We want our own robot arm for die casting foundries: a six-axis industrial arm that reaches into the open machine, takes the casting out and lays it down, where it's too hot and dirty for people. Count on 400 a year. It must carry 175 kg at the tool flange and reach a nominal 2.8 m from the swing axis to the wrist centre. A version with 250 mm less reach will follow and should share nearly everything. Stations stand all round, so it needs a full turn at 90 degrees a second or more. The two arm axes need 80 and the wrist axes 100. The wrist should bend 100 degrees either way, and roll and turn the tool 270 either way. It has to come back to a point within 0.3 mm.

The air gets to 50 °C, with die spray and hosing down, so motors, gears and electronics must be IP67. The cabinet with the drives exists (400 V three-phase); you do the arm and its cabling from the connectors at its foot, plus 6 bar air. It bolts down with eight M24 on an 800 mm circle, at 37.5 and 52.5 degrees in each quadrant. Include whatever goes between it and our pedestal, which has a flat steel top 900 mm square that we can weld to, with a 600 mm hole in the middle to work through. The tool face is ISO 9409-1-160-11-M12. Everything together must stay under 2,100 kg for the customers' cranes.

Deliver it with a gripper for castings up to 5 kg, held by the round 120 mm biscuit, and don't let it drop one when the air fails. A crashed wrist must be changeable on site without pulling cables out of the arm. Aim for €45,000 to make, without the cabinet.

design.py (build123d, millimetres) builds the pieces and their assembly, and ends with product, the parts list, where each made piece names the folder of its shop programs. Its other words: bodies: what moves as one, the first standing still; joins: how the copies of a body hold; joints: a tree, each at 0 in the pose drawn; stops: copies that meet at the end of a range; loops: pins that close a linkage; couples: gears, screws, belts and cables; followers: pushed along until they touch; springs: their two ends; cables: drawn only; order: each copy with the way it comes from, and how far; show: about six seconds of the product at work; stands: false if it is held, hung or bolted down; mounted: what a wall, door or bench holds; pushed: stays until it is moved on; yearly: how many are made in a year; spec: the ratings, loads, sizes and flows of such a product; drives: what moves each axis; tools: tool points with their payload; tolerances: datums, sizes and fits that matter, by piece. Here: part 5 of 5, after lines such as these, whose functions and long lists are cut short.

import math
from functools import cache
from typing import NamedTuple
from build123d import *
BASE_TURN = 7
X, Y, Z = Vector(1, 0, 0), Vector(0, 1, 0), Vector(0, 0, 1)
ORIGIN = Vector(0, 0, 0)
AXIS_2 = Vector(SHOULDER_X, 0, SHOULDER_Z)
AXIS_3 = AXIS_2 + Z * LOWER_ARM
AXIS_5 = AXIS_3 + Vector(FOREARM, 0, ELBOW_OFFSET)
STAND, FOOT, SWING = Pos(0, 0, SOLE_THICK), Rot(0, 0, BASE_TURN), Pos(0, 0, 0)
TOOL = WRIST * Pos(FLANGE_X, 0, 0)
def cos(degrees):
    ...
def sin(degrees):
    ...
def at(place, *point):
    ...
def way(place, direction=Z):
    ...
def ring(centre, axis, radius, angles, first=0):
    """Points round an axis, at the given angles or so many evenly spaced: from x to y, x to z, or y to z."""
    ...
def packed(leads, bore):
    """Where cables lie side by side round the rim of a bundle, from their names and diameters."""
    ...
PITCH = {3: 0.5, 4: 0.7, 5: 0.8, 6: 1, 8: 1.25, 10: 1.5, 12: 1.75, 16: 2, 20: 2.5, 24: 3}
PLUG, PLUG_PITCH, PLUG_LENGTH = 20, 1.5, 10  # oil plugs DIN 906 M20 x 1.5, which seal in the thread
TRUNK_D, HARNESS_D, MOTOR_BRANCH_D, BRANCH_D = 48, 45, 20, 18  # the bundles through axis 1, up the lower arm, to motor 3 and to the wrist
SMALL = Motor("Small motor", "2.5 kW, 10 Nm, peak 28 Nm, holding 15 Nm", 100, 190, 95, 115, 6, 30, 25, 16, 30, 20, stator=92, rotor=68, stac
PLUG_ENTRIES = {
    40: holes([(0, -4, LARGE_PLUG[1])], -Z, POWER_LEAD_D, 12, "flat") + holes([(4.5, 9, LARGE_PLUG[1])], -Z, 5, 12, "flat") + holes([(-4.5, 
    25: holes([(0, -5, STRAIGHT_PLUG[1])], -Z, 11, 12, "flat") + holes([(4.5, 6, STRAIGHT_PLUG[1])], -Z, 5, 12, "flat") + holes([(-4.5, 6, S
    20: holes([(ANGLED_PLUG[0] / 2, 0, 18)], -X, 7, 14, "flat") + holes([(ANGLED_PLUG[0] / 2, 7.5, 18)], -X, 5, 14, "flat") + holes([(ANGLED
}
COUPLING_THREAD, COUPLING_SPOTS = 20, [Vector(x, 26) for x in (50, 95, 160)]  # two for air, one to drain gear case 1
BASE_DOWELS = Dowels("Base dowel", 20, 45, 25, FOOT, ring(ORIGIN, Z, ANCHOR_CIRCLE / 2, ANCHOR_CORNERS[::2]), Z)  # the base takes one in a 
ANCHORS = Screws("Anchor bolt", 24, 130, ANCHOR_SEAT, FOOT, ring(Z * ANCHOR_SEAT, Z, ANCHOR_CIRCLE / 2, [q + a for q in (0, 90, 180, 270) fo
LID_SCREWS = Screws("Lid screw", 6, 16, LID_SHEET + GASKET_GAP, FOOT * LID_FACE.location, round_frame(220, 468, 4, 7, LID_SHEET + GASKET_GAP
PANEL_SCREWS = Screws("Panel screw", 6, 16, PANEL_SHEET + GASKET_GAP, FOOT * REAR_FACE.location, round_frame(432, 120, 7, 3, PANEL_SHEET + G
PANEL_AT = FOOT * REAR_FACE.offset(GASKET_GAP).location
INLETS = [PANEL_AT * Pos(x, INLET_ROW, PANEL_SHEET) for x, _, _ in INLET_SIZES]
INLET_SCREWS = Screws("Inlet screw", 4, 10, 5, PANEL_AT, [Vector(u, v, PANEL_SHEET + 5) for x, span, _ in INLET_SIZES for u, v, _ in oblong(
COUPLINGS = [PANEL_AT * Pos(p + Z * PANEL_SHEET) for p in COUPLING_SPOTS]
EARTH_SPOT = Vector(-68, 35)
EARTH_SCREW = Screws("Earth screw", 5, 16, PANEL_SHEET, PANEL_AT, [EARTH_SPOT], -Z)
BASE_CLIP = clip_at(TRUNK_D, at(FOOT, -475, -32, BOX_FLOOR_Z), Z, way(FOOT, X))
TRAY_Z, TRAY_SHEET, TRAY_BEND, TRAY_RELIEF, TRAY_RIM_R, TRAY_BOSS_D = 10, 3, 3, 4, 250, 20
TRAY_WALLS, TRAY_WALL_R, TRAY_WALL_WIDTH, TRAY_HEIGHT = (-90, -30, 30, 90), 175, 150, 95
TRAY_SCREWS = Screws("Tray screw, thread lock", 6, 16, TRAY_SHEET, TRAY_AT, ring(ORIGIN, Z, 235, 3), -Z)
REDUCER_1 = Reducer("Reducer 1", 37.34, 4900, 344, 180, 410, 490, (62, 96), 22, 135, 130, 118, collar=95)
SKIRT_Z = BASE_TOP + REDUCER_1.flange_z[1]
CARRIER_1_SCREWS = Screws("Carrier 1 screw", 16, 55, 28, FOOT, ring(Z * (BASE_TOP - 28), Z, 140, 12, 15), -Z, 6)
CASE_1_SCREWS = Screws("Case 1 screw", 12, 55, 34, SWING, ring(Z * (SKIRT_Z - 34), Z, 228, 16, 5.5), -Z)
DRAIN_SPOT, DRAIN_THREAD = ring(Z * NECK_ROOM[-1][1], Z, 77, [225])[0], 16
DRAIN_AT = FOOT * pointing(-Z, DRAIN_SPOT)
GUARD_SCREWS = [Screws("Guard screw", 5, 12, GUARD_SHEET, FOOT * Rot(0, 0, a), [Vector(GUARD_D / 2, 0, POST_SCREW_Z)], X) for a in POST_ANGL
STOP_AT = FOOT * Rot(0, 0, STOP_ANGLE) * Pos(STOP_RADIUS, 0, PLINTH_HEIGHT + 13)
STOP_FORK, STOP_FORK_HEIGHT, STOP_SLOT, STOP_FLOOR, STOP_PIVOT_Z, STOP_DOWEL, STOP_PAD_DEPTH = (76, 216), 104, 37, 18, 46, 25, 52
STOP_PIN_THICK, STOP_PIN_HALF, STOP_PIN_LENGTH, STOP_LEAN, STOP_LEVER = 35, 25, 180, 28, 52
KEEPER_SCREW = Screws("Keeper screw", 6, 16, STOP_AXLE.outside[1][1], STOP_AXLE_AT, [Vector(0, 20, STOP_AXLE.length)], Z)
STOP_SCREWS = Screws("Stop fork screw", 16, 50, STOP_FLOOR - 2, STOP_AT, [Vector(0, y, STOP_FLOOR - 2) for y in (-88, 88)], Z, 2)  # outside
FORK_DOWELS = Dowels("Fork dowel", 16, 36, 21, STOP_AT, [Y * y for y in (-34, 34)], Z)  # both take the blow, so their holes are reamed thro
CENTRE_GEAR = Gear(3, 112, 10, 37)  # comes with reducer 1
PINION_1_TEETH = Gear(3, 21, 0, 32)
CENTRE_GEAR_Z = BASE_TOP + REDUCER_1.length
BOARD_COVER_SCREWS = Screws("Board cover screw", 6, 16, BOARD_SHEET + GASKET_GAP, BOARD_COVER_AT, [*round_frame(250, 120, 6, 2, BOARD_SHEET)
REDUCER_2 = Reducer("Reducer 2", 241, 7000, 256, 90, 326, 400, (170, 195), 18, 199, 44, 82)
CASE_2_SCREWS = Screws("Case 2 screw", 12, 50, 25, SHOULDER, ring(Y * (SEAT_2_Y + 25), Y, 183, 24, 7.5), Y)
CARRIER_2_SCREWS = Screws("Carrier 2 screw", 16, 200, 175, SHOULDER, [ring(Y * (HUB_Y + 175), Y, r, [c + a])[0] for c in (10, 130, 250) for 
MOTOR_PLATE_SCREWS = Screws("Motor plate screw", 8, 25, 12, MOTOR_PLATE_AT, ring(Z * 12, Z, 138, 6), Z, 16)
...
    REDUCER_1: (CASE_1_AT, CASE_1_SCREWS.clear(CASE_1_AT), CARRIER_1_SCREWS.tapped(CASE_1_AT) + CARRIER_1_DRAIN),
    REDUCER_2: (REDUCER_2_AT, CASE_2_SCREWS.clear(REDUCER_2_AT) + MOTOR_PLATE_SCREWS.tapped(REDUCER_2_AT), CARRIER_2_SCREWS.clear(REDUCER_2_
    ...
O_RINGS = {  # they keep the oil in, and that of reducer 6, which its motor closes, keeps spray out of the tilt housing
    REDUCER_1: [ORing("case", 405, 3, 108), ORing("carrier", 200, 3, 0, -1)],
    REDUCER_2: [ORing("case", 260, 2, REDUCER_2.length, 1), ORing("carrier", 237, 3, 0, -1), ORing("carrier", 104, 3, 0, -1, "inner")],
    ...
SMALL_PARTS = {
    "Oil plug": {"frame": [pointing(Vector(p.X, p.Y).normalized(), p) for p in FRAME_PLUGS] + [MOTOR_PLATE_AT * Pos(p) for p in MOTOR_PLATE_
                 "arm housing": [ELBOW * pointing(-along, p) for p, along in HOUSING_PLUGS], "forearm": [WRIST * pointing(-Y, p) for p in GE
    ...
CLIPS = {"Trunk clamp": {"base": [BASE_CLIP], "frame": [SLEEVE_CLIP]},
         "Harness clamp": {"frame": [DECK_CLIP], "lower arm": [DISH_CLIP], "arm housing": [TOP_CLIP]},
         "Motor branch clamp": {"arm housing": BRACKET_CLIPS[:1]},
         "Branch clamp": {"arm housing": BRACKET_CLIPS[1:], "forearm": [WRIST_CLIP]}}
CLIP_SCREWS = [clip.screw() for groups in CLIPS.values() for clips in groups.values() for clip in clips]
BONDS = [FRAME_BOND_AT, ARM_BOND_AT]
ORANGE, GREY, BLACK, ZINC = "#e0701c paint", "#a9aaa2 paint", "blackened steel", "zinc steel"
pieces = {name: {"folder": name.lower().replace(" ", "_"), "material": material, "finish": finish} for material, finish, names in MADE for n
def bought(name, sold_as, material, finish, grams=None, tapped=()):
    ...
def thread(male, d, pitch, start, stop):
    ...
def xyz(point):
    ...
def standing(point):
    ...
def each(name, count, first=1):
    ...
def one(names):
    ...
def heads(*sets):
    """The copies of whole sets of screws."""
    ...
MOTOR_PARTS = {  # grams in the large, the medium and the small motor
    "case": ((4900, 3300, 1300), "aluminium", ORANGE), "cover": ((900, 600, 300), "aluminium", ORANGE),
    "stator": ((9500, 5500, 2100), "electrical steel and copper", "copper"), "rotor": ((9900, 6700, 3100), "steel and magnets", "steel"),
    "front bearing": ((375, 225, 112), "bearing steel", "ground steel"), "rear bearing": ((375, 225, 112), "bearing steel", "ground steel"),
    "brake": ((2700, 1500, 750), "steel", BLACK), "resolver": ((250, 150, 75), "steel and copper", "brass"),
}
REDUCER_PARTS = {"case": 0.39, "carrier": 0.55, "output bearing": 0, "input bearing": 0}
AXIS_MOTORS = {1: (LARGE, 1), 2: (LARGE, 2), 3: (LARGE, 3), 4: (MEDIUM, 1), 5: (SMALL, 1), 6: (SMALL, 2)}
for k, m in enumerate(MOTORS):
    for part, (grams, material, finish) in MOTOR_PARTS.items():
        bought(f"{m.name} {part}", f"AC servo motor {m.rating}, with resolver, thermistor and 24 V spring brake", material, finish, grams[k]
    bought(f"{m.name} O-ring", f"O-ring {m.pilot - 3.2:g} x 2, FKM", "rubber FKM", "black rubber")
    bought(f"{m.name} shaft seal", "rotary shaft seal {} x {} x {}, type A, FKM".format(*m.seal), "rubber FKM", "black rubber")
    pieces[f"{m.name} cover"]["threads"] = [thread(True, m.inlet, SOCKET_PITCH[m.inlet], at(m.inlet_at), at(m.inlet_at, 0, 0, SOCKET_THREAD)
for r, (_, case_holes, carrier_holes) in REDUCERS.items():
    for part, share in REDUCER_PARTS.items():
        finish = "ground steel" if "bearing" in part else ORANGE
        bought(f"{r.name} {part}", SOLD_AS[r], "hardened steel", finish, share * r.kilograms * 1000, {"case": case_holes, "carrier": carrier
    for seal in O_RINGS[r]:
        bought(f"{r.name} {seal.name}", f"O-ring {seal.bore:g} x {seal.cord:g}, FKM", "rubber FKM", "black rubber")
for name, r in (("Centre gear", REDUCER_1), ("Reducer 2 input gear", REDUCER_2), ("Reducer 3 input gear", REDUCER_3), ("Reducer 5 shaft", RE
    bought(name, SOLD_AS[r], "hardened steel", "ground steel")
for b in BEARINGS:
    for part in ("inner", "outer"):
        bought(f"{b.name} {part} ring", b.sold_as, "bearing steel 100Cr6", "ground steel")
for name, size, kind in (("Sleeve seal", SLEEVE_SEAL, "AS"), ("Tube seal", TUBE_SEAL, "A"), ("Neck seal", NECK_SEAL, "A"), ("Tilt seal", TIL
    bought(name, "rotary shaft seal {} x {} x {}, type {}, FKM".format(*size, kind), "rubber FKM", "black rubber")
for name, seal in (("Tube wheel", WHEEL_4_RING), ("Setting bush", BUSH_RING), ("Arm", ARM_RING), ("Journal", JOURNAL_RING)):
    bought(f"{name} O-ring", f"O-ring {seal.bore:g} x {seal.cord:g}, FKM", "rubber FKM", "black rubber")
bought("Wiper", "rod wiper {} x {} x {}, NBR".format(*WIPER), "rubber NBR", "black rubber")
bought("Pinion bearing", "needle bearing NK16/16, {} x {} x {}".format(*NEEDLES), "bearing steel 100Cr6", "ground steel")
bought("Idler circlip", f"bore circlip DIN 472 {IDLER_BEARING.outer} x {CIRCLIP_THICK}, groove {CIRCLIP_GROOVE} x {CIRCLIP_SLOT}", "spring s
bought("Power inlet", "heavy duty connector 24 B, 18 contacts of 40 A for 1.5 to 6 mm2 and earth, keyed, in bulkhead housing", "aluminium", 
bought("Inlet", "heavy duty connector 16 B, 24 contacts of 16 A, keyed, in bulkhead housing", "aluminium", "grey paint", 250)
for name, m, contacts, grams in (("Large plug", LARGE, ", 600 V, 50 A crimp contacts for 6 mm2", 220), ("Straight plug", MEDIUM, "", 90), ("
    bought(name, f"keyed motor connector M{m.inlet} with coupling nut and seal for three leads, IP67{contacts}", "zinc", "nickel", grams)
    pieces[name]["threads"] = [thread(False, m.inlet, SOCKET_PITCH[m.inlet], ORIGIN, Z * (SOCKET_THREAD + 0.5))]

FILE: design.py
for name, sold_as, material, d, pitch, length in (
        ("Coupling", "self-sealing bulkhead coupling M20x1.5 with hose tail 10", "brass", COUPLING_THREAD, PLUG_PITCH, 18), ("Hose tail", "hose tail 10 with taper thread M16x1.5", "brass", DRAIN_THREAD, PLUG_PITCH, PLUG_LENGTH),
        ("Grease nipple", "grease nipple M8x1, DIN 71412 A, straight", "steel", GREASE_NIPPLE_D, 1, GREASE_NIPPLE_DEEP), ("Oil plug", "taper screw plug DIN906 M20x1.5, steel, hexagon socket 10", "steel", PLUG, PLUG_PITCH, PLUG_LENGTH),
        ("Small oil plug", "taper screw plug DIN906 M10x1, steel, hexagon socket 5", "steel", REDUCER_6_PLUG[0], 1, REDUCER_6_PLUG[1])):
    bought(name, sold_as, material, ZINC if material == "steel" else material)
    pieces[name]["threads"] = [thread(True, d, pitch, ORIGIN, Z * -length)]
for name, d in (("Trunk clamp", TRUNK_D), ("Harness clamp", HARNESS_D), ("Motor branch clamp", MOTOR_BRANCH_D), ("Branch clamp", BRANCH_D), ("Hose clamp", HOSE_CLIP.d)):
    bought(name, f"cable clamp DIN 3016-1 for {d}, rubber-lined", "steel", ZINC)
for name in ("Wrist socket", "Wrist plug"):
    bought(name, "crimp connector set, 600 V 16 A: flanged socket with three keyed, latching plugs", "PA6", "black plastic")
bought("Bond lug", "ring cable lug DIN 46234, 6 mm2 for M6", "copper", "tin")
bought("Damper", "polyurethane damper {} x {} x {} with steel insert".format(*DAMPER, DAMPER_THICK), "polyurethane", "dark grey plastic")
bought("Buffer", "polyurethane damper 50 x 54 x 12 with steel insert", "polyurethane", "black plastic")
bought("Battery", "lithium battery pack 7.2 V, 17 Ah, protected, with lead and plug", "ABS", "black plastic", 260)
bought("Conduit clamp", "conduit clamp 70, polyamide", "PA6", "black plastic")
VALVE_BOX = "valve box IP67, 324 x 204 x 124, with glands, one of them for two hoses, and 24 V valve island with ducted exhaust"
bought("Valve box", VALVE_BOX, "aluminium", "#aab2b8 paint", 2400, BOX_LID_SCREWS.tapped())
bought("Valve box lid", "lid with seal for box 324 x 204", "aluminium", "#aab2b8 paint", 700)
bought("Valve island", VALVE_BOX, "aluminium", "aluminium", 1500)
bought("Box washer", "bonded sealing washer {} x {} x {}, steel and NBR".format(*BOX_WASHER), "steel", ZINC)
GRIPPER = "three-jaw gripper 130 with double-acting pneumatic cylinder and a spring that keeps the grip without air, 6 bar, 3000 N"
bought("Gripper", GRIPPER, "aluminium", "grey paint", 2400)
bought("Jaw", GRIPPER, "hardened steel", "steel", 150, FINGER_SCREWS[0].tapped(JAWS[0]))
for name, key in (("Countershaft key", COUNTER_KEY), ("Tilt wheel key", WHEEL_5_KEY), *((f"{m.name} key", m.key()) for m in MOTORS)):
    bought(name, f"parallel key DIN 6885 A {key.width} x {key.height} x {key.length}", "steel", "steel")
pieces |= {"Thread plug": {"bought": "ISO4026 M12x12", "finish": ZINC}, "Lift plug": {"bought": "ISO4026 M20x16", "finish": ZINC}, "Tool dowel": {"bought": "ISO2338 12x24"},
           "Lock nut": {"bought": "ISO7040 M5", "finish": ZINC}, "Coupling nut": {"bought": "ISO4035 M20x1.5", "finish": ZINC}, "Setting nut": {"bought": "ISO4035 M16x1.5", "finish": ZINC}}
pieces |= {s.name: {"bought": f"ISO2338 {s.d}x{s.length}"} for s in (BASE_DOWELS, FORK_DOWELS, COVER_DOWELS, *ARM_DOWELS, FLANGE_DOWEL)}
bought("Standoff", f"self-clinching standoff M3 x {STANDOFF_LENGTH}, blind thread, steel", "steel", ZINC, tapped=STANDOFF_THREAD)
for name, d, count in (("Cable transit", TRANSIT_D, len(TRANSIT_HOLES)), ("Arm transit", ARM_TRANSIT_D, len(ARM_TRANSIT_HOLES)), ("Foot bush", FOOT_BUSH_D, 1)):
    bought(name, f"split compression cable seal {d} with {count} bore{'s' * (count > 1)}, IP67, rubber EPDM", "rubber EPDM", "black rubber")
pieces["Piston rod"]["threads"] = [thread(True, ROD_THREAD, ROD_PITCH, ORIGIN, Z * ROD_THREAD_LENGTH), thread(False, EYE_THREAD, EYE_PITCH, Z * ROD.length, Z * (ROD.length - EYE_THREAD_DEPTH))]
pieces["Setting bush"]["threads"] = [thread(True, BUSH_STEM, BUSH_STEM_PITCH, Z * -BUSH_STEM_LENGTH, Z * (BUSH_THREAD - BUSH_STEM_LENGTH))]
pieces["Piston"]["threads"] = [thread(False, ROD_THREAD, ROD_PITCH, ORIGIN, Z * PISTON.length)]
pieces["Rod eye"]["threads"] = [thread(True, EYE_THREAD, EYE_PITCH, Z * (EYE_SHOULDER - EYE_SHANK), Z * (EYE_SHOULDER - 4))]

# Socket screws are class 12.9 unless named otherwise. They, and the threads of piston and rod eye, are fitted with thread locker,
# which also seals those that open into an oil room or the board room
SCREWS_ON = {
    "base": [ANCHORS, LID_SCREWS, PANEL_SCREWS, INLET_SCREWS, EARTH_SCREW, CARRIER_1_SCREWS, TRAY_SCREWS, STOP_SCREWS, KEEPER_SCREW, *GUARD_SCREWS],
    "frame": [CASE_1_SCREWS, MOTOR_1_SCREWS, CASE_2_SCREWS, MOTOR_PLATE_SCREWS, MOTOR_2_SCREWS, EAR_SCREWS, BOARD_COVER_SCREWS, BOARD_SCREWS, BUTTON_GUARD_SCREWS, BATTERY_SCREWS,
              FRAME_BRACKET_SCREWS, CLAMP_SCREWS[0], *DAMPER_2_SCREWS],
    "lower arm": [CARRIER_2_SCREWS, CARRIER_3_SCREWS, SHOULDER_SCREW, PIN_SCREW, BUFFER_SCREW, ARM_BRACKET_SCREWS, CLAMP_SCREWS[1], *DAMPER_3_SCREWS],
    "balancer": [END_COVER_SCREWS, GUIDE_SCREWS, CLAMP_RING_SCREWS],
    "arm housing": [CASE_3_SCREWS, MOTOR_3_SCREWS, MOTOR_4_SCREWS, REAR_COVER_SCREWS, TOP_BRACKET_SCREWS, HOSE_BRACKET_SCREWS, CLAMP_SCREWS[2], *BOX_BRACKET_SCREWS, *BOX_SCREWS, BOX_LID_SCREWS],
    "forearm": [WHEEL_4_SCREWS, TUBE_SCREWS, EXTENDER_SCREWS, TUBE_LID_SCREWS, MARK_SCREW, MOTOR_5_SCREWS, CASE_5_SCREWS, GEAR_COVER_SCREWS, CABLE_COVER_SCREWS, SOCKET_SCREWS, HOSE_CLIP.screw()],
    "tilt housing": [CARRIER_5_SCREWS, JOURNAL_SCREWS, CASE_6_SCREWS, MOTOR_6_SCREWS, TILT_LID_SCREWS],
    "flange": [FLANGE_SCREWS, TOOL_SCREWS, BOOM_SCREWS, GRIPPER_SCREWS],
}
PAINTED_OVER = (CASE_2_SCREWS, CASE_3_SCREWS, CARRIER_3_SCREWS, END_COVER_SCREWS, GUIDE_SCREWS, TUBE_SCREWS, EXTENDER_SCREWS, MOTOR_PLATE_SCREWS, REAR_COVER_SCREWS, BOARD_COVER_SCREWS)
for s in [s for sets in (*SCREWS_ON.values(), FINGER_SCREWS, CLIP_SCREWS, map(bond_screw, BONDS)) for s in sets]:
    pieces[s.name] = {"bought": f"ISO4762 M{s.size}x{s.length}", "finish": ORANGE if any(s is p for p in PAINTED_OVER) else BLACK}
bought(ANCHORS.name, f"socket screw M24 x {ANCHORS.length}, class 8.8", "steel", BLACK)
pieces[ANCHORS.name]["threads"] = [thread(True, 24, PITCH[24], ORIGIN, Z * -ANCHORS.length)]


def of_motor(axis, *parts):
    m, k = AXIS_MOTORS[axis]
    return [f"{m.name} {part}-{k}" for part in parts]


def fixed(axis):
    return [*of_motor(axis, *(part for part in MOTOR_PARTS if part != "rotor"), "O-ring", "shaft seal"), MOTOR_PLUGS[axis]]


def numbered(name, groups, body):
    """The copies of a small part that one body carries, each with its place."""
    first = 1 + sum(len(items) for items in list(groups.values())[:list(groups).index(body)])
    return dict(zip(each(name, len(groups[body]), first), groups[body]))


def case(r):
    return [f"{r.name} {part}-1" for part in REDUCER_PARTS if part != "carrier"]


def inner(b, k=1):
    return f"{b.name} inner ring-{k}"


def outer(b, k=1):
    return f"{b.name} outer ring-{k}"


ROTOR_GEARS = dict(zip(AXIS_MOTORS, one("Pinion 1, Reducer 2 input gear, Reducer 3 input gear, Pinion 4, Pinion 5, Reducer 6 input gear")))
MOTOR_PLUGS = dict(zip(AXIS_MOTORS, each("Large plug", 3) + one("Straight plug") + each("Angled plug", 2)))
CLIPPED = dict(zip(each("Cable clamp screw", len(CLIP_SCREWS)), ((body, *item) for name, groups in CLIPS.items() for body in groups for item in numbered(name, groups, body).items())))
bodies = {
    "base": [*one("Sole plate, Base, Lid, Lid gasket, Connector panel, Panel gasket, Power inlet, Hose tail, Cable sleeve, Loop tray, Guard ring, Stop fork, Stop axle, Lock nut, Reducer 1 carrier"), *each("Stop dowel", 2),
             *each("Inlet", 2), *each("Coupling", 3), *each("Coupling nut", 3), *each("Guard post", 3), *each("Base dowel", 2), *each("Fork dowel", 2)],
    "stop pin": one("Stop pin"),
    "frame": [*one("Frame, Sleeve seal, Motor plate, Shoulder cap, Damper-1, Damper-2, Board gasket, Board cover, Button membrane, Button guard, Measuring board, Brake board, Battery, Cable transit, Ear-1, Ear-2, Frame bracket, Conduit clamp-1"),
              *case(REDUCER_1), *case(REDUCER_2), *fixed(1), *fixed(2), outer(SHOULDER_BEARING), outer(TRUNNION_BEARING), outer(TRUNNION_BEARING, 2), *each("Standoff", 8), *one("Bond lug, Bond screw")],
    "centre gear": one("Centre gear"),
    "lower arm": [*one("Lower arm, Reducer 2 carrier, Reducer 3 carrier, Shoulder shaft, Shoulder washer, Damper-3, Damper-4, Buffer, Rod pin, Rod spacer, Arm bracket, Conduit clamp-2, Foot bush, Bond lug-2, Bond screw-2"),
                  inner(SHOULDER_BEARING), inner(ROD_BEARING), *each("Clamp spacer", 2)],
    "balancer": [*one("Balancer barrel, End cover, Guide flange, Guide tube, Guide ring, Wiper, Clamp ring, Outer spring, Middle spring, Inner spring"), *each("Trunnion", 2), *each("Thrust washer", 2),
                 inner(TRUNNION_BEARING), inner(TRUNNION_BEARING, 2)],
    "balancer rod": [*one("Piston rod, Piston, Guide bush, Rod eye"), outer(ROD_BEARING)],
    "arm housing": [*one("Arm housing, Rear cover, Tube seal, Neck seal, Pinion bearing, Arm transit, Top bracket, Conduit clamp-3, Box bracket-1, Box bracket-2, Valve box, Valve box lid, Valve island, Hose bracket"),
                    *case(REDUCER_3), *fixed(3), *fixed(4), outer(FRONT_BEARING), outer(REAR_BEARING), outer(SHAFT_BEARING), outer(SHAFT_BEARING, 2),
                    *one("Eccentric bush, Setting bush, Setting bush O-ring, Setting bar, Setting nut"), *each("Cover dowel", 2), *each("Lock nut", 4, 2), *each("Box washer", 4)],
    "countershaft": [*one("Countershaft, Countershaft key, Counter wheel"), inner(SHAFT_BEARING), inner(SHAFT_BEARING, 2)],
    "forearm": [*one("Tube, Tube wheel, Tube wheel O-ring, Preload shim, Tube lid, Tube lid gasket, Calibration plate, Extender, Wrist housing, Gear gasket, Gear cover, Cable gasket, Cable cover, Idler stud, Idler spacer"),
                *one("Hose clamp, Clamp spacer-3, Tilt seal, Wrist socket"), *each("Wrist plug", 3), *each("Arm dowel", 2), *each("Arm O-ring", 2), *case(REDUCER_5), *fixed(5), inner(FRONT_BEARING), inner(REAR_BEARING), inner(IDLER_BEARING), outer(TILT_BEARING)],
    "idler": ["Idler-1", "Idler circlip-1", outer(IDLER_BEARING)],
    "tilt wheel": one("Tilt wheel, Reducer 5 shaft, Tilt wheel key"),
    "tilt housing": [*one("Tilt housing, Tilt lid, Tilt lid gasket, Tilt journal, Journal O-ring, Reducer 5 carrier"), *case(REDUCER_6), *fixed(6), inner(TILT_BEARING)],
    "flange": one("Tool flange, Flange dowel, Reducer 6 carrier, Tool plate, Tool dowel, Boom cheek-1, Boom cheek-2, Boom back, Gripper plate, Gripper"),
    **{f"jaw {k}": [f"Jaw-{k}", f"Finger-{k}", *each("Finger screw", 2, 2 * k - 1)] for k in (1, 2, 3)},
    **{f"rotor {axis}": [*of_motor(axis, "rotor", "key"), gear] for axis, gear in ROTOR_GEARS.items()},
}
for body, sets in SCREWS_ON.items():
    bodies[body] += heads(*sets)
for name, groups in SMALL_PARTS.items():
    for body in groups:
        bodies[body] += numbered(name, groups, body)
for screw, (body, copy, _) in CLIPPED.items():
    bodies[body] += [copy, screw]
for copies_on in bodies.values():
    copies_on += [f"{r.name} {seal.name}-1" for r, seals in O_RINGS.items() for seal in seals if f"{r.name} {seal.part}-1" in copies_on]

# Bought pins, standoffs and lip seals are drawn at their nominal size, and grip by their own oversize
PRESSED = [
    ("Cable sleeve-1", "Base-1"), ("Cable transit-1", "Frame-1"), ("Sleeve seal-1", "Frame-1"), ("Shoulder cap-1", "Frame-1"), ("Shoulder shaft-1", "Lower arm-1"), (inner(SHOULDER_BEARING), "Shoulder shaft-1"),
    ("Guide tube-1", "Guide flange-1"), ("Guide bush-1", "Piston rod-1"), (outer(ROD_BEARING), "Rod eye-1"), ("Tube seal-1", "Arm housing-1"), ("Neck seal-1", "Rear cover-1"),
    (outer(FRONT_BEARING), "Arm housing-1"), (outer(REAR_BEARING), "Arm housing-1"), (inner(FRONT_BEARING), "Tube-1"), (outer(SHAFT_BEARING), "Setting bush-1"), (outer(SHAFT_BEARING, 2), "Eccentric bush-1"),
    ("Pinion bearing-1", "Rear cover-1"), ("Arm transit-1", "Rear cover-1"), ("Foot bush-1", "Lower arm-1"), ("Wiper-1", "Balancer barrel-1"),
    ("Arm dowel-1", "Tube-1"), ("Arm dowel-2", "Extender-1"), ("Flange dowel-1", "Reducer 6 carrier-1"), *((pin, "Sole plate-1") for pin in each("Base dowel", 2)), *((pin, "Base-1") for pin in each("Fork dowel", 2)),
    ("Counter wheel-1", "Countershaft-1"), ("Tilt wheel-1", "Reducer 5 shaft-1"), ("Idler stud-1", "Wrist housing-1"), (inner(IDLER_BEARING), "Idler stud-1"), (outer(IDLER_BEARING), "Idler-1"),
    (inner(TILT_BEARING), "Tilt journal-1"), ("Tilt seal-1", "Wrist housing-1"), ("Tool dowel-1", "Tool flange-1"),
    *((pin, "Stop fork-1") for pin in each("Stop dowel", 2)), *((pin, "Arm housing-1") for pin in each("Cover dowel", 2)),
    *((post, "Base-1") for post in each("Guard post", 3)), *((standoff, "Board cover-1") for standoff in each("Standoff", 8)),
    *(pair for k in (1, 2) for pair in ((f"Trunnion-{k}", "Balancer barrel-1"), (inner(TRUNNION_BEARING, k), f"Trunnion-{k}"), (outer(TRUNNION_BEARING, k), f"Ear-{k}"), (inner(SHAFT_BEARING, k), "Countershaft-1"))),
    *((gear, *of_motor(axis, "rotor")) for axis, gear in ROTOR_GEARS.items()), *(of_motor(axis, "shaft seal", "case") for axis in AXIS_MOTORS),
]
GLUED = [("Setting bar-1", "Setting bush-1")]  # retaining compound, which also seals it; the hexagon carries the torque
SNAPPED = [("Idler circlip-1", "Idler-1")]
WELDED = [(cheek, other) for cheek in each("Boom cheek", 2) for other in one("Tool plate, Boom back")]  # MAG fillet welds


def hinge(name, on, moves, point, axis, limits=None, **more):
    return {"name": name, "type": "hinge", "on": on, "moves": moves, "at": standing(point), "axis": xyz(axis), **({"range": list(limits)} if limits else {}), **more}


def slide(name, on, moves, point, axis, limits):
    return {**hinge(name, on, moves, point, axis, limits), "type": "slide"}


MOTOR_BODIES = {1: "frame", 2: "frame", 3: "arm housing", 4: "arm housing", 5: "forearm", 6: "tilt housing"}
MOTOR_AXES = {1: Z, 2: Y, 3: Y, 4: X, 5: Y, 6: X}
joints = [
    hinge("axis 1", "base", "frame", Z * SKIRT_Z, Z, (BASE_TURN - 180, BASE_TURN + 180)),
    hinge("axis 2", "frame", "lower arm", AXIS_2, Y, (-65, 85)),
    hinge("axis 3", "lower arm", "arm housing", AXIS_3, Y, (-180, 70)),
    hinge("axis 4", "arm housing", "forearm", AXIS_3 + TUBE_SPOT, X, (-300, 300)),
    hinge("axis 5", "forearm", "tilt housing", AXIS_5, Y, (-120, 120)),
    hinge("axis 6", "tilt housing", "flange", at(TOOL), X, (-300, 300)),
    hinge("balancer swing", "frame", "balancer", PIVOT, Y),
    slide("balancer stroke", "balancer", "balancer rod", at(CLAMP_RING_AT), BALANCER_WAY, (0, 135)),
    hinge("stop pin", "base", "stop pin", at(STOP_AT, 0, 0, STOP_PIVOT_Z), way(STOP_AT, X), (-STOP_LEAN, STOP_LEAN), holds_by="load"),
    hinge("centre gear", "frame", "centre gear", Z * CENTRE_GEAR_Z, Z),
    hinge("countershaft", "arm housing", "countershaft", at(COUNTER_AT), X),
    hinge("idler", "forearm", "idler", at(IDLER_AT), Y),
    hinge("tilt wheel", "forearm", "tilt wheel", at(WHEEL_5_AT), Y),
    *(hinge(f"rotor {axis}", MOTOR_BODIES[axis], f"rotor {axis}", at(MOTORS[m][k - 1]), MOTOR_AXES[axis]) for axis, (m, k) in AXIS_MOTORS.items()),
    *(slide(f"jaw {k}", "flange", f"jaw {k}", at(place), way(place, -X), (0, JAW_STROKE)) for k, place in enumerate(JAWS, 1)),
]


def geared(follows, drive, follower, driver, its_teeth, their_teeth):
    return {"follows": follows, "drive": drive, "ratio": -their_teeth.teeth / its_teeth.teeth, "between": one(f"{follower}, {driver}")}


def reduced(follows, drive, follower, r, sign=1):
    return {"follows": follows, "drive": drive, "ratio": sign * r.ratio, "between": one(f"{follower}, {r.name} carrier"), "unit": True}

couples = [
    reduced("centre gear", "axis 1", "Centre gear", REDUCER_1, -1), geared("rotor 1", "centre gear", "Pinion 1", "Centre gear", PINION_1_TEETH, CENTRE_GEAR),
    reduced("rotor 2", "axis 2", "Reducer 2 input gear", REDUCER_2), reduced("rotor 3", "axis 3", "Reducer 3 input gear", REDUCER_3, -1),
    geared("countershaft", "axis 4", "Countershaft", "Tube wheel", COUNTER_TEETH, WHEEL_4_TEETH), geared("rotor 4", "countershaft", "Pinion 4", "Counter wheel", PINION_4_TEETH, COUNTER_WHEEL_TEETH),
    reduced("tilt wheel", "axis 5", "Reducer 5 shaft", REDUCER_5), geared("idler", "tilt wheel", "Idler", "Tilt wheel", IDLER_TEETH, WHEEL_5_TEETH),
    geared("rotor 5", "idler", "Pinion 5", "Idler", PINION_5_TEETH, IDLER_TEETH), reduced("rotor 6", "axis 6", "Reducer 6 input gear", REDUCER_6),
]
# Rated and peak torque are the motor's, times the ratio (199, 241, 201, 51, 123, 81) and 0.85, or 0.95 for the spur gears of axis 4;
# on axes 1 and 3 the reducer's rating is the lower one. Top speeds are for short moves.
# With 175 kg on the flange the balancer leaves axis 2 about 5500 Nm at most: 27 Nm at the motor with the same 0.85, and 46% of what its brake holds.
DRIVES = {1: (4900, 12600, 100), 2: (6550, 15300, 90), 3: (4800, 12800, 90), 4: (1060, 2670, 150), 5: (1040, 2900, 120), 6: (680, 1920, 190)}
drives = [{"joint": f"axis {axis}", "by": of_motor(axis, "stator", "rotor"), "rated": rated, "peak": peak, "speed": speed, "brake": True} for axis, (rated, peak, speed) in DRIVES.items()]
drives += [{"joint": f"jaw {k}", "by": ["Gripper-1", f"Jaw-{k}"], "rated": 1000, "peak": 1000, "speed": 40} for k in (1, 2, 3)]  # one piston moves all three


def put(names, direction=None, travel=0):
    names = one(names) if isinstance(names, str) and names[0] != "@" else [names] if isinstance(names, str) else names
    return {"put": names, **({"from": xyz(direction), "travel": travel} if direction else {})}


def group(name, *steps):
    return {"group": name, "steps": [step for part in steps for step in (part if isinstance(part, list) else [part])]}


def fasten(*sets):
    """One step for each set of screws; sets of one name are numbered on."""
    steps, first = [], 1
    for s in sets:
        names, out, travel = each(s.name, len(s.spots), first), way(s.place, s.out), s.length + s.sunk + 2
        if s.beside:
            steps += [{"put": [name], "path": [xyz(out * travel), xyz(way(s.place, (p - s.out * p.dot(s.out)).normalized()) * s.beside)]} for name, p in zip(names, s.spots)]
        else:
            steps.append(put(names, out, travel))
        first += len(s.spots)
    return steps


def rings(b, k=1):
    return [inner(b, k), outer(b, k)]


def fit_motor(axis, screws, travel):
    m, k = AXIS_MOTORS[axis]
    place = ROTORS[m][k - 1]
    return [group(f"motor {axis}", put(of_motor(axis, *MOTOR_PARTS)), put(of_motor(axis, "shaft seal"), way(place, -Z), m.nose_length + 10),
                  group(f"gear {axis}", put([ROTOR_GEARS[axis]]), put(of_motor(axis, "key"), way(place, X), 15)), put(f"@gear {axis}", way(place, -Z), 45),
                  put(of_motor(axis, "O-ring"), way(place, -Z), 190)), put(f"@motor {axis}", way(place), travel), *fasten(screws)]


def whole(r, *more):
    return [f"{r.name} {part}-1" for part in REDUCER_PARTS] + list(more)


def fit_reducer(r, direction, travel, *more):
    """It gets its O-rings, each over the nearer end, and goes in with them."""
    seals = [put([f"{r.name} {seal.name}-1"], way(REDUCERS[r][0]) * (1 if seal.z > r.length / 2 else -1), 90) for seal in O_RINGS[r]]
    return [group(r.name, put(whole(r, *more)), seals), put(f"@{r.name}", direction, travel)]


def screw_in(name, body):
    return [put([copy], way(place), 25) for copy, place in numbered(name, SMALL_PARTS[name], body).items()]


def plug_in(axis, travel=20):
    m, k = AXIS_MOTORS[axis]
    return put([MOTOR_PLUGS[axis]], way(MOTORS[m][k - 1] * m.inlet_at), travel)


def clip_on(body):
    return [put([name], way(clip.place), 15) for screw, (on, copy, clip) in CLIPPED.items() if on == body for name in (copy, screw)]


def bond(k):
    return [put([f"{name}-{k}"], way(BONDS[k - 1]), 15) for name in ("Bond lug", "Bond screw")]


order = group(
    "robot",
    group("foot",
          put("Frame"), screw_in("Thread plug", "frame"), put("Sleeve seal", -Z, 110), fit_reducer(REDUCER_1, -Z, 200, "Centre gear-1"), fasten(CASE_1_SCREWS),
          group("base", put("Sole plate"), put(each("Base dowel", 2), Z, 30), put("Base", Z, 30), fasten(ANCHORS), put("Hose tail", -Z, 25), screw_in("Thread plug", "base"), clip_on("base"),
                put("Cable sleeve", Z, 40), put(each("Guard post", 3), Z, 40), put("Guard ring", Z, 110), fasten(*GUARD_SCREWS),
                group("stop fork", put("Stop fork"), put(each("Stop dowel", 2), way(STOP_AT, X), 90)), put("@stop fork", Z, 60), fasten(STOP_SCREWS), put(each("Fork dowel", 2), Z, 130),
                put("Stop pin", Z, 90), put("Stop axle", way(STOP_AT, X), 90), fasten(KEEPER_SCREW)),
          put("@base", -Z, 260), fasten(CARRIER_1_SCREWS), put("Loop tray", -Z, 160), fasten(TRAY_SCREWS)),
    put("@foot"), fit_motor(1, MOTOR_1_SCREWS, 130), plug_in(1), screw_in("Lift plug", "frame"), clip_on("frame"), bond(1),
    [put([f"Damper-{k}"], way(place), 30) for k, place in enumerate(DAMPERS_2, 1)], fasten(*DAMPER_2_SCREWS),
    group("lower arm", put("Lower arm"), [put([f"Damper-{k}"], way(place), 30) for k, place in enumerate(DAMPERS_3, 3)], fasten(*DAMPER_3_SCREWS), put("Buffer", -X, 30), fasten(BUFFER_SCREW),
          screw_in("Thread plug", "lower arm"), put("Foot bush", -Z, 520)),
    put("@lower arm", Z, 500), fit_reducer(REDUCER_2, Y, 220), fasten(CASE_2_SCREWS), fasten(CARRIER_2_SCREWS),
    put("Shoulder shaft", -Y, 150), put(rings(SHOULDER_BEARING), -Y, 70), put("Shoulder washer", -Y, 50), fasten(SHOULDER_SCREW), put("Shoulder cap", -Y, 45),
    put("Motor plate", Y, 40), fasten(MOTOR_PLATE_SCREWS), screw_in("Oil plug", "frame"), fit_motor(2, MOTOR_2_SCREWS, 110), plug_in(2),
    group("balancer",
          put("Balancer barrel"), screw_in("Thread plug", "balancer"), put("Guide ring", BALANCER_WAY, 50), put("Wiper", BALANCER_WAY, 20), put("Clamp ring", BALANCER_WAY, 20), fasten(CLAMP_RING_SCREWS),
          [put(spring, -BALANCER_WAY, 520) for spring in ("Outer spring", "Middle spring", "Inner spring")],
          group("piston", put("Piston rod"), put("Guide bush", -BALANCER_WAY, 50), put("Piston", -BALANCER_WAY, 50)), put("@piston", -BALANCER_WAY, 580), put("End cover", -BALANCER_WAY, 30), fasten(END_COVER_SCREWS),
          group("guide", put("Guide flange"), put("Guide tube", BALANCER_WAY, 50)), put("@guide", -BALANCER_WAY, 260), fasten(GUIDE_SCREWS),
          put("Rod eye", BALANCER_WAY, 60), put(rings(ROD_BEARING), -Y, 40), put("Rod spacer", Y, 30),
          *([put([f"Trunnion-{k}"], out, 40), put([f"Thrust washer-{k}"], out, 50), put(rings(TRUNNION_BEARING, k), out, 50), put([f"Ear-{k}"], out, 50)] for k, out in ((1, -Y), (2, Y)))),
    put("@balancer", -BALANCER_WAY, 320), fasten(EAR_SCREWS), put("Rod pin", -Y, 300), fasten(PIN_SCREW), screw_in("Grease nipple", "frame"),
    group("upper arm",
          put("Arm housing"), group("eccentric bush", put("Eccentric bush"), put([outer(SHAFT_BEARING, 2)], -X, 25)), put("@eccentric bush", -X, 70),
          put(rings(FRONT_BEARING), X, 60), put("Tube seal", X, 30), put("Tube", X, 440), put(rings(REAR_BEARING), -X, 90),
          put("Preload shim", -X, 60), group("tube wheel", put("Tube wheel"), put("Tube wheel O-ring", X, 20)), put("@tube wheel", -X, 60), fasten(WHEEL_4_SCREWS),
          group("countershaft", put("Countershaft"), put("Countershaft key", way(COUNTER, X), 15), put("Counter wheel", -X, 50), put([inner(SHAFT_BEARING)], -X, 25), put([inner(SHAFT_BEARING, 2)], X, 25)),
          put("@countershaft", -X, 120), put(each("Cover dowel", 2), -X, 30),
          group("rear cover", put("Rear cover"), put("Neck seal, Pinion bearing", X, 60),
                group("setting bush", put("Setting bush"), put([outer(SHAFT_BEARING)], X, 25), put("Setting bush O-ring", -X, 30)), put("@setting bush", X, 70),
                put("Setting nut", -X, 20), put("Arm transit", -Z, 30)),
          put("@rear cover", -X, 70), fasten(REAR_COVER_SCREWS), put("Setting bar", -X, 170),
          fit_motor(4, MOTOR_4_SCREWS, 155), plug_in(4), fit_reducer(REDUCER_3, -Y, 140), fasten(CASE_3_SCREWS), screw_in("Oil plug", "arm housing"), screw_in("Thread plug", "arm housing"),
          put("Tube lid gasket", Y, 20), put("Tube lid", Y, 20), fasten(TUBE_LID_SCREWS), put("Calibration plate", -Y, 20), fasten(MARK_SCREW)),
    put("@upper arm", Y, 120), fasten(CARRIER_3_SCREWS), clip_on("lower arm"), bond(2), fit_motor(3, MOTOR_3_SCREWS, 190), plug_in(3),
    put("Arm dowel-1, Arm O-ring-1", X, 20), put("Extender", X, 20), fasten(TUBE_SCREWS), put("Arm dowel-2, Arm O-ring-2", X, 20),
    group("wrist",
          put("Wrist housing"), screw_in("Thread plug", "forearm"),
          group("tilt", put("Tilt housing"), group("drive 6", put(whole(REDUCER_6)), put("Reducer 6 case O-ring", -X, 90), screw_in("Small oil plug", "tilt housing"), fit_motor(6, MOTOR_6_SCREWS, 70)), put("@drive 6", X, 260), fasten(CASE_6_SCREWS),
                plug_in(6, 50), put("Tilt lid gasket", -X, 20), put("Tilt lid", -X, 20), fasten(TILT_LID_SCREWS), put("Flange dowel", X, 20), put("Tool flange", X, 20), fasten(FLANGE_SCREWS)),
          put("@tilt", X, 290), fit_reducer(REDUCER_5, -Y, 90, "Reducer 5 shaft-1"), fasten(CASE_5_SCREWS), fasten(CARRIER_5_SCREWS),
          put("Tilt seal", Y, 60), group("journal", put("Tilt journal"), put(rings(TILT_BEARING), -Y, 50), put("Journal O-ring", -Y, 10)), put("@journal", Y, 80), fasten(JOURNAL_SCREWS),
          put(["Wrist socket-1", *each("Wrist plug", 3)], Y, 30), fasten(SOCKET_SCREWS),
          put("Tilt wheel key", X, 15), put("Tilt wheel", -Y, 30), group("idler", put("Idler"), put(rings(IDLER_BEARING), -Y, 30), put("Idler circlip", -Y, 15)),
          put("Idler spacer", -Y, 30), put("@idler", -Y, 30), put("Idler stud", -Y, 70),
          fit_motor(5, MOTOR_5_SCREWS, 310), plug_in(5), clip_on("forearm"), put("Gear gasket", -Y, 40), put("Gear cover", -Y, 40), fasten(GEAR_COVER_SCREWS), screw_in("Oil plug", "forearm"),
          put("Cable gasket", Y, 20), put("Cable cover", Y, 20), fasten(CABLE_COVER_SCREWS)),
    put("@wrist", X, 30), fasten(EXTENDER_SCREWS), put("Clamp spacer-3", -Z, 15), put("Hose clamp", -Z, 15), fasten(HOSE_CLIP.screw()),
    put("Cable transit", Y, 200), put("Battery", Y, 180), fasten(BATTERY_SCREWS), put("Board gasket", Y, 20),
    group("boards", put("Board cover"), put(each("Standoff", 8), Y, 25), put("Measuring board, Brake board", -Y, 20), fasten(BOARD_SCREWS), put("Button membrane", Y, 10), put("Button guard", Y, 10), fasten(BUTTON_GUARD_SCREWS)),
    put("@boards", Y, 50), fasten(BOARD_COVER_SCREWS),
    put("Panel gasket", way(PANEL_AT), 20), group("panel", put("Connector panel"), fasten(EARTH_SCREW), put("Lock nut", way(PANEL_AT), 20),
                                                  put(each("Coupling", 3), way(PANEL_AT), 45), put(each("Coupling nut", 3), -way(PANEL_AT), 40)),
    put("@panel", way(PANEL_AT), 45), fasten(PANEL_SCREWS), put(["Power inlet-1", *each("Inlet", 2)], way(PANEL_AT), 30), fasten(INLET_SCREWS),
    put("Lid gasket", Z, 20), put("Lid", Z, 20), fasten(LID_SCREWS),
    put("Frame bracket", -Y, 20), fasten(FRAME_BRACKET_SCREWS), put("Conduit clamp-1", -Y, 20), fasten(CLAMP_SCREWS[0]),
    put("Arm bracket", -Y, 20), fasten(ARM_BRACKET_SCREWS), put(each("Clamp spacer", 2), -Y, 20), put("Conduit clamp-2", -Y, 20), fasten(CLAMP_SCREWS[1]),
    put("Top bracket", Z, 20), fasten(TOP_BRACKET_SCREWS), put("Conduit clamp-3", Z, 20), fasten(CLAMP_SCREWS[2]), put("Hose bracket", -Z, 20), fasten(HOSE_BRACKET_SCREWS), clip_on("arm housing"),
    put(each("Box bracket", 2), Z, 20), fasten(*BOX_BRACKET_SCREWS), put("Valve box, Valve island", Z, 20), put(each("Box washer", 4), Z, 20), fasten(*BOX_SCREWS), put(each("Lock nut", 4, 2), -Z, 12), put("Valve box lid", Z, 20), fasten(BOX_LID_SCREWS),
    put("Tool dowel", X, 20),
    group("boom", put("Tool plate"), put(each("Boom cheek", 2), X, 20), put("Boom back", way(BOOM), 20), put("Gripper plate", way(BOOM, -Z), 20), fasten(BOOM_SCREWS)),
    put("@boom", X, 20), fasten(TOOL_SCREWS), put(["Gripper-1", *each("Jaw", 3)], way(GRIPPER_AT), 20), fasten(GRIPPER_SCREWS), put(each("Finger", 3), way(GRIPPER_AT), 20), fasten(*FINGER_SCREWS),
)["steps"]


CURL_R = 30  # each lead of the boards has a curl, so that the cover lifts 180 and more before a plug is drawn
SPIRAL_R, SPIRAL_PITCH = 30, 16


def heading(points):
    """The direction of a route at each of its points."""
    legs = [(b - a).normalized() for a, b in zip(points, points[1:])]
    return [(a + b).normalized() for a, b in zip(legs[:1] + legs, legs + legs[-1:])]


def route(body, *points):
    return [(body, Vector(p)) for p in points]


def lane(stations, offset):
    """A route beside the given one, so that the cables of a bundle lie side by side."""
    out, normal, (u, v, _) = [], Vector(0.1, 1, 0.2), Vector(offset)
    for (body, p), ahead in zip(stations, heading([p for _, p in stations])):
        normal = (normal - ahead * normal.dot(ahead)).normalized()
        out.append((body, p + normal * u + ahead.cross(normal) * v))
    return out


def cable(d, finish, stations):
    return {"d": d, "finish": finish, "through": [[body, standing(p), xyz(ahead)] for (body, p), ahead in zip(stations, heading([p for _, p in stations]))]}


def from_inlet(k, u):
    return route("base", at(INLETS[k], u, 0, -16), at(INLETS[k], u, 0, -50))


def eased(first, second):
    """Two routes with an easy S between them."""
    (_, before), (body, start), (_, stop), (_, after) = *first[-2:], *second[:2]
    reach = (stop - start).length * 0.45
    bow = Edge.make_bezier(start, start + (start - before).normalized() * reach, stop - (after - stop).normalized() * reach, stop)
    return first + route(body, *(bow @ (k / 10) for k in range(1, 10))) + second


def service_loop(start, stop):
    """From the board room's floor to a socket: an easy S, with one curl in its middle that lies away from the walls."""
    span, middle = stop - start, (start + stop) / 2
    bow = [start + Y * span.Y * k / 8 + Vector(span.X, 0, span.Z) * (1 - cos(180 * k / 8)) / 2 for k in range(9)]
    hand = 1 if middle.X > TRANSIT_CENTRE.X + 10 else -1
    first = math.degrees(math.atan2(span.Y, span.X * math.pi / 2)) - 90 * hand
    centre = middle - ring(ORIGIN, Z, CURL_R, [first])[0]
    return route("frame", *bow[:4], *(ring(centre + Z * (k - 4), Z, CURL_R, [first + 45 * k * hand])[0] for k in range(9)), *bow[5:])


def from_socket(board, spot, z, hole):
    """From a board's socket out through a hole of the cable transit."""
    mouth = at(TRANSIT_AT, TRANSIT_HOLES[hole].at)
    return service_loop(mouth, at(board, *spot, z))[::-1] + route("frame", *(mouth - Y * (TRANSIT_THICK + out) for out in (10, 35)))


def spiral(body, start, first, turns):
    """The coiled part of a twin hose; it lies along x, and starts at the given angle."""
    centre = Vector(start) - ring(ORIGIN, X, SPIRAL_R, [first])[0]
    return route(body, *(ring(centre + X * SPIRAL_PITCH * a / 360, X, SPIRAL_R, [first + a])[0] for a in range(0, round(360 * turns) + 1, 45)))


def into_motor(axis, lead):
    m, k = AXIS_MOTORS[axis]
    entry = PLUG_ENTRIES[m.inlet][lead]
    return route(MOTOR_BODIES[axis], *(at(MOTORS[m][k - 1] * m.inlet_at, entry.at - entry.along * reach) for reach in (18, 4, -8)))


def through_clip(clip, body, ahead=1):
    return route(body, *(at(clip.place, clip.centre + X * ahead * reach) for reach in (-22, -11, 11, 22)))


def through_clamp(k, body, reach=30):
    return route(body, at(CLAMPS[k], -reach, 0, CLAMP_HEIGHT), at(CLAMPS[k], reach, 0, CLAMP_HEIGHT))


def into_box(k):
    spot, out = BOX_GLANDS[k]
    return route("arm housing", at(BOX_AT, spot + out * 45), at(BOX_AT, spot - out * 10))


# Axis 1 twists the 1500 of harness between the two trunk clamps. Nothing holds it there: the leads lie greased, with no tie or sleeve, and each turns
# about its own core. They are clamped untwisted with the axis at its middle, and leads and hoses are of a grade for 180 degrees a metre
LOOP_R, LOOP_Z = TRAY_WALL_R - TRUNK_D / 2 - 1, TRAY_Z + TRUNK_D / 2 + 0.5
# Radius, angle and height about axis 1: onto the tray, along its walls, and up into the cable sleeve.
TWIST_LOOP = [(386, 181, 50), (314, 186, 44), (252, 197, 38), (204, 213, 35), (168, 238, LOOP_Z), *((LOOP_R, a, LOOP_Z) for a in range(-90, 90, 24)),
              (138, 98, 42), (115, 118, 61), (79, 141, 93), (41, 166, 134), (16, 197, 187), (13, 232, 243), (10, 250, 300)]

THROUGH_BASE = through_clip(BASE_CLIP, "base") + route("base", *(at(FOOT, r * cos(a), r * sin(a), z) for r, a, z in TWIST_LOOP)) + through_clip(SLEEVE_CLIP, "frame")[:3]
TO_THE_DECK = route("frame", (10, -9, 500), (44, -32, 524), (95, -69, 508), (116, -83, 481))
# One bow, 785 long, runs from the deck through the fork and close by axis 2, so that the arm bends it and hardly pulls it: its radius is 190 with
# the arm upright, 160 at -65 degrees, and 135 at +85, where it swings to the right.
SHOULDER_LOOP = (through_clip(DECK_CLIP, "frame")[1:3] + route("frame", (250, -83, 461), (310, -92, 499), (356, -104, 558), (385, -117, 627))
                 + route("lower arm", (395, -141, 785), (376, -154, 915), (359, -159, 1010), *(at(FOOT_BUSH_AT, 0, 0, z) for z in (0, FOOT_BUSH_LENGTH))))
UP_THE_ARM = route("lower arm", (350, -182, 1235), (336, -268, 1400), (303, -351, 1646), (280, -354, 1710), (263, -330, 1758)) + through_clip(DISH_CLIP, "lower arm", -1)[1:]
# A bow of 630 between the dish and the top bracket goes round the lower arm's back with axis 3 at -180 degrees
OVER_THE_ELBOW = route("lower arm", (312, -336, 1860)) + route("arm housing", (380, -404, 1962), (452, -425, 2068), (500, -367, 2135), (519, -258, 2157))
OVER_THE_TOP = through_clip(TOP_CLIP, "arm housing")[:3] + route("arm housing", (545, -87, 2174), (596, 30, 2194))
WRIST_LOOP = route("arm housing", (622, 130, 2130), (640, 185, 2010), (655, 200, 1880), (668, 200, 1770), (615, 210, 1680), (525, 225, 1658))
MOTOR_LOOP = route("arm housing", (590, 150, 2150), (580, 235, 2030), (592, 255, 1890), (600, 258, 1795), (555, 256, 1735), (490, 252, 1722))
TO_THE_TUBE = WRIST_LOOP + route("arm housing", (430, 247, 1666)) + through_clip(BRACKET_CLIPS[1], "arm housing", -1) + route("arm housing", (250, 250, 1676), (185, 210, 1705), (90, 95, 1790), (32, 24, 1865))
# Axis 4 twists the 1800 of the wrist's leads between the transit and the wrist's clamp. They lie loose and greased, go once round the axis in the
# rear cover's dome, and are clamped untwisted with the axis at its middle
DOME_LOOP_R, DOME_LOOP_LEAN, DOME_LOOP_SPOT = 67, 14, Vector(-296, -14, 14)
DOME_LOOP = [DOME_LOOP_SPOT + Vector(0, cos(a), sin(a)).rotate(Axis.Y, DOME_LOOP_LEAN) * DOME_LOOP_R for a in range(-20, 221, 30)]
INTO_THE_NECK = [(-307, -41, -44), (-298, -15, -45), (-279, 2, -33), (-251, 7, -17), (-212, 5, -5), (-160, 0, 0)]
ROUND_THE_DOME = route("arm housing", *(AXIS_3 + TUBE_SPOT + Vector(p) for p in DOME_LOOP + INTO_THE_NECK))
THROUGH_TUBE = route("forearm", (260, 0, 2055), (1150, 0, 2055), (1275, 45, 2055)) + through_clip(WRIST_CLIP, "forearm", -1)
MOTOR_ROUTES = {
    1: route("frame", (-3, 32, 510), (-1, 85, 538), (30, 160, 560), (89, 178, 613), (82, 178, 665)),
    2: route("frame", (-17, 24, 506), (-17, 85, 532), (10, 170, 505), (50, 280, 520), (200, 420, 545), (305, 456, 580)),
    3: MOTOR_LOOP + through_clip(BRACKET_CLIPS[0], "arm housing", -1) + route("arm housing", (205, 251, 1735), (136, 250, 1776), (137, 248, 1827)),
    4: MOTOR_LOOP + route("arm housing", (445, 228, 1748), (442, 198, 1830)),
    5: route("forearm", (1400, 92, 2055)),
    6: route("forearm", (1402, 98, 2064), (1445, 130, 2064)),
}
# Motor 6's own leads have only 340 between their plugs for axis 5, so these three are of a grade for 360 degrees a metre
OVER_THE_JOURNAL, CHANNEL_6 = [(-60, 142), (-18, 144), (8, 120)], [(8, 76), (-8, 59), (-32, 56.5), (-80, 56.5), (-101, 50)]
# Each lead has its lane in each bundle: (axis, 0) is a motor's power, 1 its resolver and 2 its brake.
LEAD_FINISHES = ("black rubber", "dark grey plastic", "black plastic")
LEADS = {**{(axis, lead): entry.d for axis in range(1, 5) for lead, entry in enumerate(PLUG_ENTRIES[AXIS_MOTORS[axis][0].inlet])}, **WRIST_LEADS,
         **{(kind, k): d for kind, d in (("air", 14), ("valves", 10), ("board", 8)) for k in (0, 1)}, "bond": 4}


def lanes(*layers):
    return {name: spot for bore, names in layers for name, spot in packed({name: LEADS[name] for name in names}, bore).items()}


BASE_LANES = lanes((TRUNK_D, [("valves", 0), ("valves", 1), (1, 0), (2, 0), ("air", 0), ("air", 1), (3, 0), (4, 0)]), (19, [("board", 0), (5, 0), ("board", 1), (6, 0)]))
ARM_LANES = lanes((HARNESS_D - 7, [("valves", 0), ("valves", 1), (5, 0), (5, 1), (6, 0), (6, 1), "bond", (3, 1), (3, 0), (4, 1), (4, 0)]), (10, [(3, 2), (4, 2), (5, 2), (6, 2)]))
WRIST_LANES = lanes((BRANCH_D, WRIST_LEADS))
CONDUIT = (through_clamp(0, "frame", 45) + route("frame", (200, -490, 660), (350, -500, 700)) + route("lower arm", (421, -500, 866), (410, -502, 1060), (377, -507, 1340))
           + through_clamp(1, "lower arm", 50) + route("lower arm", (345, -520, 1790)) + route("arm housing", (385, -535, 1905), (480, -490, 2010), (590, -380, 2100), (636, -270, 2165))
           + through_clamp(2, "arm housing"))


def to_motor(axis, lead):
    """From where a lead has joined the harness in the frame to its motor's plug, or to the wrist socket."""
    name, entry = (axis, lead), PLUG_ENTRIES[AXIS_MOTORS[axis][0].inlet][lead].at
    stations = lane(SHOULDER_LOOP + UP_THE_ARM + OVER_THE_ELBOW + OVER_THE_TOP, ARM_LANES[name]) if axis > 2 else []
    if name in WRIST_LEADS:
        hole = ARM_TRANSIT_HOLES[list(WRIST_LEADS).index(name)].at
        stations += lane(TO_THE_TUBE, WRIST_LANES[name]) + route("arm housing", *(at(ARM_TRANSIT_AT, hole + Z * z) for z in (-15, 0, TRANSIT_THICK, 35)))
        stations += lane(ROUND_THE_DOME, WRIST_LANES[name]) + lane(THROUGH_TUBE + MOTOR_ROUTES[axis], WRIST_LANES[name])
    else:
        stations += lane(MOTOR_ROUTES[axis], (0.7 * entry.X, 0.7 * entry.Y))
    return stations + (route("forearm", *(at(WRIST_PLUGS[lead], 0, 0, z) for z in (-45, -6))) if axis == 6 else into_motor(axis, lead))


def tilt_lead(lead):
    """From its plug in the wrist socket through the journal to motor 6."""
    beside = -PLUG_ENTRIES[SMALL.inlet][lead].at.Y
    ways = [route(body, *(AXIS_5 + Vector(x, y, beside) for x, y in points)) for body, points in (("forearm", OVER_THE_JOURNAL), ("tilt housing", CHANNEL_6))]
    return route("forearm", *(at(WRIST_PLUGS[lead], 0, 0, WRIST_PLUG_LENGTH + z) for z in (-8, 12))) + ways[0] + ways[1] + into_motor(6, lead)


def motor_cables(axis):
    """Power from the inlet, resolver lead from the measuring board, brake lead from the brake board."""
    power = eased(from_inlet(0, 15 * axis - 52.5), lane(THROUGH_BASE + TO_THE_DECK * (axis > 2), BASE_LANES[axis, 0]))
    turn = route("frame", (118, -42, 480), (120, -70, 458)) if axis > 2 else route("frame", (100, -35, 540), (30, -22, 548))
    resolver = from_socket(MEASURING_BOARD_AT, MEASURING_SOCKETS[axis - 1], PCB + 6, axis - 1) + lane(turn, (3 * axis - 10, 3))
    brake = from_socket(BRAKE_BOARD_AT, BRAKE_SOCKETS[axis - 1], -6, axis + 5) + lane(turn, (3 * axis - 10, -3))
    return [cable(LEADS[axis, lead], finish, start + to_motor(axis, lead)) for lead, (finish, start) in enumerate(zip(LEAD_FINISHES, (power, resolver, brake)))]


def to_board(k, board, spot, z):
    return from_inlet(1, 40 * k - 20) + lane(THROUGH_BASE + TO_THE_DECK[:2], BASE_LANES["board", k]) + route("frame", (115, -38, 500)) + from_socket(board, spot, z, k - 2)[::-1]


def from_coupling(k):
    return route("base", at(COUPLINGS[k], 0, 0, -22), at(COUPLINGS[k], 0, 0, -70))


def air_supply(k):
    behind = route("frame", (-36, -8, 508), (-100, -12, 510), (-160, -15, 470), (-285, -70, 440), (-350, -220, 425), (-325, -385, 440), (-265, -465, 520), (-212, -480, 635), (-140, -476, 694))
    return eased(from_coupling(k), lane(THROUGH_BASE, BASE_LANES["air", k])) + lane(behind + CONDUIT + route("arm housing", (640, -40, 2215), (635, 40, 2245)), (18 * k - 9, 0)) + into_box(2 + k)


def valve_lead(k):
    arch = route("arm housing", (465, -265, 2185), (345 + 30 * k, -175, 2215 + 35 * k))
    return from_inlet(2, 30 - 60 * k) + lane(THROUGH_BASE + TO_THE_DECK, BASE_LANES["valves", k]) + lane(SHOULDER_LOOP + UP_THE_ARM + OVER_THE_ELBOW[:4], ARM_LANES["valves", k]) + arch + into_box(k)


def from_lug(k, body):
    return route(body, at(BONDS[k], 12, 0, 3.2), at(BONDS[k], 35, 0, 8))


DRAIN_HOSE = route("base", at(DRAIN_AT, 0, 0, 10), at(DRAIN_AT, 0, 0, 45), at(FOOT, -85, -44, 60), at(FOOT, -200, 10, 40), at(FOOT, -370, 72, 52), at(FOOT, -500, 120, 62)) + from_coupling(2)[::-1]
# Each run of the polyurethane twin hose has a spiral on the left side, which draws out by 700 and takes the slack up again. Wound round the arm,
# the first run needs 250 more at 300 degrees of axis 4, and the second 450 more at the ends of axes 5 and 6
GRIPPER_HOSE = (into_box(4)[::-1] + spiral("arm housing", at(BOX_AT, BOX_GLANDS[4][0] + Y * 75), -90, 5.5)
                + route("arm housing", (556, 172, 2308), (680, 100, 2250), (735, -60, 2160), (818, -125, 2008))
                + route("forearm", (910, -100, 1918), (1030, -50, 1897)) + through_clip(HOSE_CLIP, "forearm") + route("forearm", (1412, -40, 1840), (1573, -60, 1806), (1705, -50, 1856), (1800, 30, 1915))
                + route("flange", (1858, 105, 1992)) + spiral("flange", (1874, 152, 2012), -90, 6.25)
                + route("flange", (1992, 172, 2092), (2040, 90, 2150), at(GRIPPER_AT, -125, 0, 22), at(GRIPPER_AT, -GRIPPER_D / 2, 0, 18)))

# Supply, from the cabinet through the three inlets and the air couplings:
#   drives  six channels, 3 x 400 V, power inlet; 21 A rated and 50 A peak to motors 1 to 3 (4 x 6 mm2), 7 and 18 A to motor 4, 5 and 14 A to motors 5 and 6 (4 x 1.5 mm2);
#           all in polyurethane robot cable with cores for 90 C; the three leads of motor 6 pass the wrist socket and its plugs
#   earth   power inlet to the earth screw; the fourth core of each power cable earths its motor and the link that carries it; a bond lead from the frame to the lower arm
#   brakes  24 V, 6 x 0.7 A, inlet 1 to the brake board, whose six buttons each free one axis while they are held; a lead from there to each brake
#   logic   24 V, 0.3 A, inlet 1 to the measuring board with its serial line; a lead from there to each resolver and thermistor; 7.2 V battery for the turn counters
#   tool    24 V, 1 A, inlet 2, and air at 6 bar, coupling 1, to the valve box; two hoses from there to the gripper; the exhaust returns to coupling 2, which a plug with a silencer holds open
#   stop    either channel of the cabinet's stop circuit opens the motor contactors and takes the 24 V from the brakes, which close by spring against a 33 V clamp
cables = [
    *(lead for axis in AXIS_MOTORS for lead in motor_cables(axis)),
    *(cable(LEADS[6, lead], finish, tilt_lead(lead)) for lead, finish in enumerate(LEAD_FINISHES)),
    cable(8, "black rubber", to_board(0, BRAKE_BOARD_AT, BRAKE_SOCKETS[6], -6)),
    cable(8, "dark grey plastic", to_board(1, MEASURING_BOARD_AT, MEASURING_SOCKETS[6], PCB + 6)),
    cable(4, "#9db52a plastic", route("base", at(INLETS[0], 48, 10, -16), at(INLETS[0], 50, 18, -42), at(PANEL_AT, EARTH_SPOT - Z * 36), at(PANEL_AT, EARTH_SPOT - Z * EARTH_SCREW.size))),
    cable(4, "#9db52a plastic", from_lug(0, "frame") + lane(SHOULDER_LOOP + UP_THE_ARM, ARM_LANES["bond"]) + route("lower arm", (310, -325, 1848), (340, -315, 1842)) + from_lug(1, "lower arm")[::-1]),
    cable(4, "red plastic", service_loop(at(BATTERY_AT, 0, 0, 38), at(MEASURING_BOARD_AT, *MEASURING_SOCKETS[7], PCB + 6))),
    cable(14, "black rubber", air_supply(0)), cable(14, "#e0701c plastic", air_supply(1)), cable(14, "black rubber", DRAIN_HOSE),
    cable(10, "#8f8c7c plastic", valve_lead(0)), cable(10, "black rubber", valve_lead(1)),
    cable(7, "black rubber", lane(GRIPPER_HOSE, (-3.6, 0))), cable(7, "black rubber", lane(GRIPPER_HOSE, (3.6, 0))),
    cable(CONDUIT_D, "black plastic", CONDUIT),
    cable(HARNESS_D, "#9c2026 plastic", SHOULDER_LOOP + UP_THE_ARM + OVER_THE_ELBOW + OVER_THE_TOP),  # chafing sleeve
    *(cable(62, "#9c2026 plastic", stations) for stations in (OVER_THE_ELBOW, OVER_THE_TOP[-2:] + WRIST_LOOP, OVER_THE_TOP[-1:] + MOTOR_LOOP)),  # heat sleeves
]

product = {
    "name": "Six-axis foundry robot, 175 kg, 2.8 m",
    "yearly": 400,
    "pieces": pieces,
    "bodies": bodies,
    "joins": [[*pair, "press"] for pair in PRESSED] + [[*pair, "glue"] for pair in GLUED] + [[*pair, "snap"] for pair in SNAPPED] + [[*pair, "weld"] for pair in WELDED],
    "joints": joints,
    "stops": [{"joint": "stop pin", "at": lean, "between": ["Stop pin-1", f"Stop dowel-{k}"]} for k, lean in ((1, STOP_LEAN), (2, -STOP_LEAN))],
    "loops": [{"between": ["balancer rod", "lower arm"], "at": standing(CRANK_PIN), "axis": xyz(Y)}],
    "couples": couples,
    "followers": [{"joint": "stop pin", "between": ["Stop pin-1", "Frame-1"], "pushed": True}],
    "springs": [{"copy": copy, "from": ["balancer rod", standing(at(place))], "to": ["balancer", standing(at(place, 0, 0, SPRING_FITTED))]}
                for copy, place in zip(one("Outer spring, Middle spring, Inner spring"), SPRING_PLACES)],
    "drives": drives,
    "tools": [{"on": "Tool flange-1", "at": standing(at(TOOL)), "payload_kg": 175}],
    "cables": cables,
    "order": order,
    "tolerances": {"together": [["Base", "Stop fork"]]},
    "stands": False,
    "mounted": ["Sole plate-1"],  # welded to the cell's pedestal
    "show": [
        {"move": {"axis 1": 35, "axis 2": 38, "axis 3": -12, "axis 5": -25, "axis 6": 60}, "seconds": 1.4},
        {"move": {f"jaw {k}": JAW_STROKE for k in (1, 2, 3)}, "seconds": 0.3},
        {"move": {"axis 2": -25, "axis 3": 5, "axis 4": 90, "axis 5": 30}, "seconds": 1.1},
        {"move": {"axis 1": -120, "axis 2": 50, "axis 3": -15, "axis 4": 0, "axis 5": 45, "axis 6": -90}, "seconds": 1.9},
        {"move": {f"jaw {k}": 0 for k in (1, 2, 3)}, "seconds": 0.3},
        {"move": {f"axis {axis}": 0 for axis in DRIVES}, "seconds": 1.5},
    ],
    # 1700 kg of robot, 135 kg of sole plate, and an estimated 25 kg of dress pack and tool.
    # IP67 holds for the motors with their plugs, the gear cases, the board room, the valve box and the inside of tube and wrist; the cable ways in base, frame and lower arm are open
    "spec": {"grams": 1860000, "volts": 400, "ip": 67, "mates": [["Tool flange-1", "PCD 160"], ["Base-1", "PCD 800"]]},
}
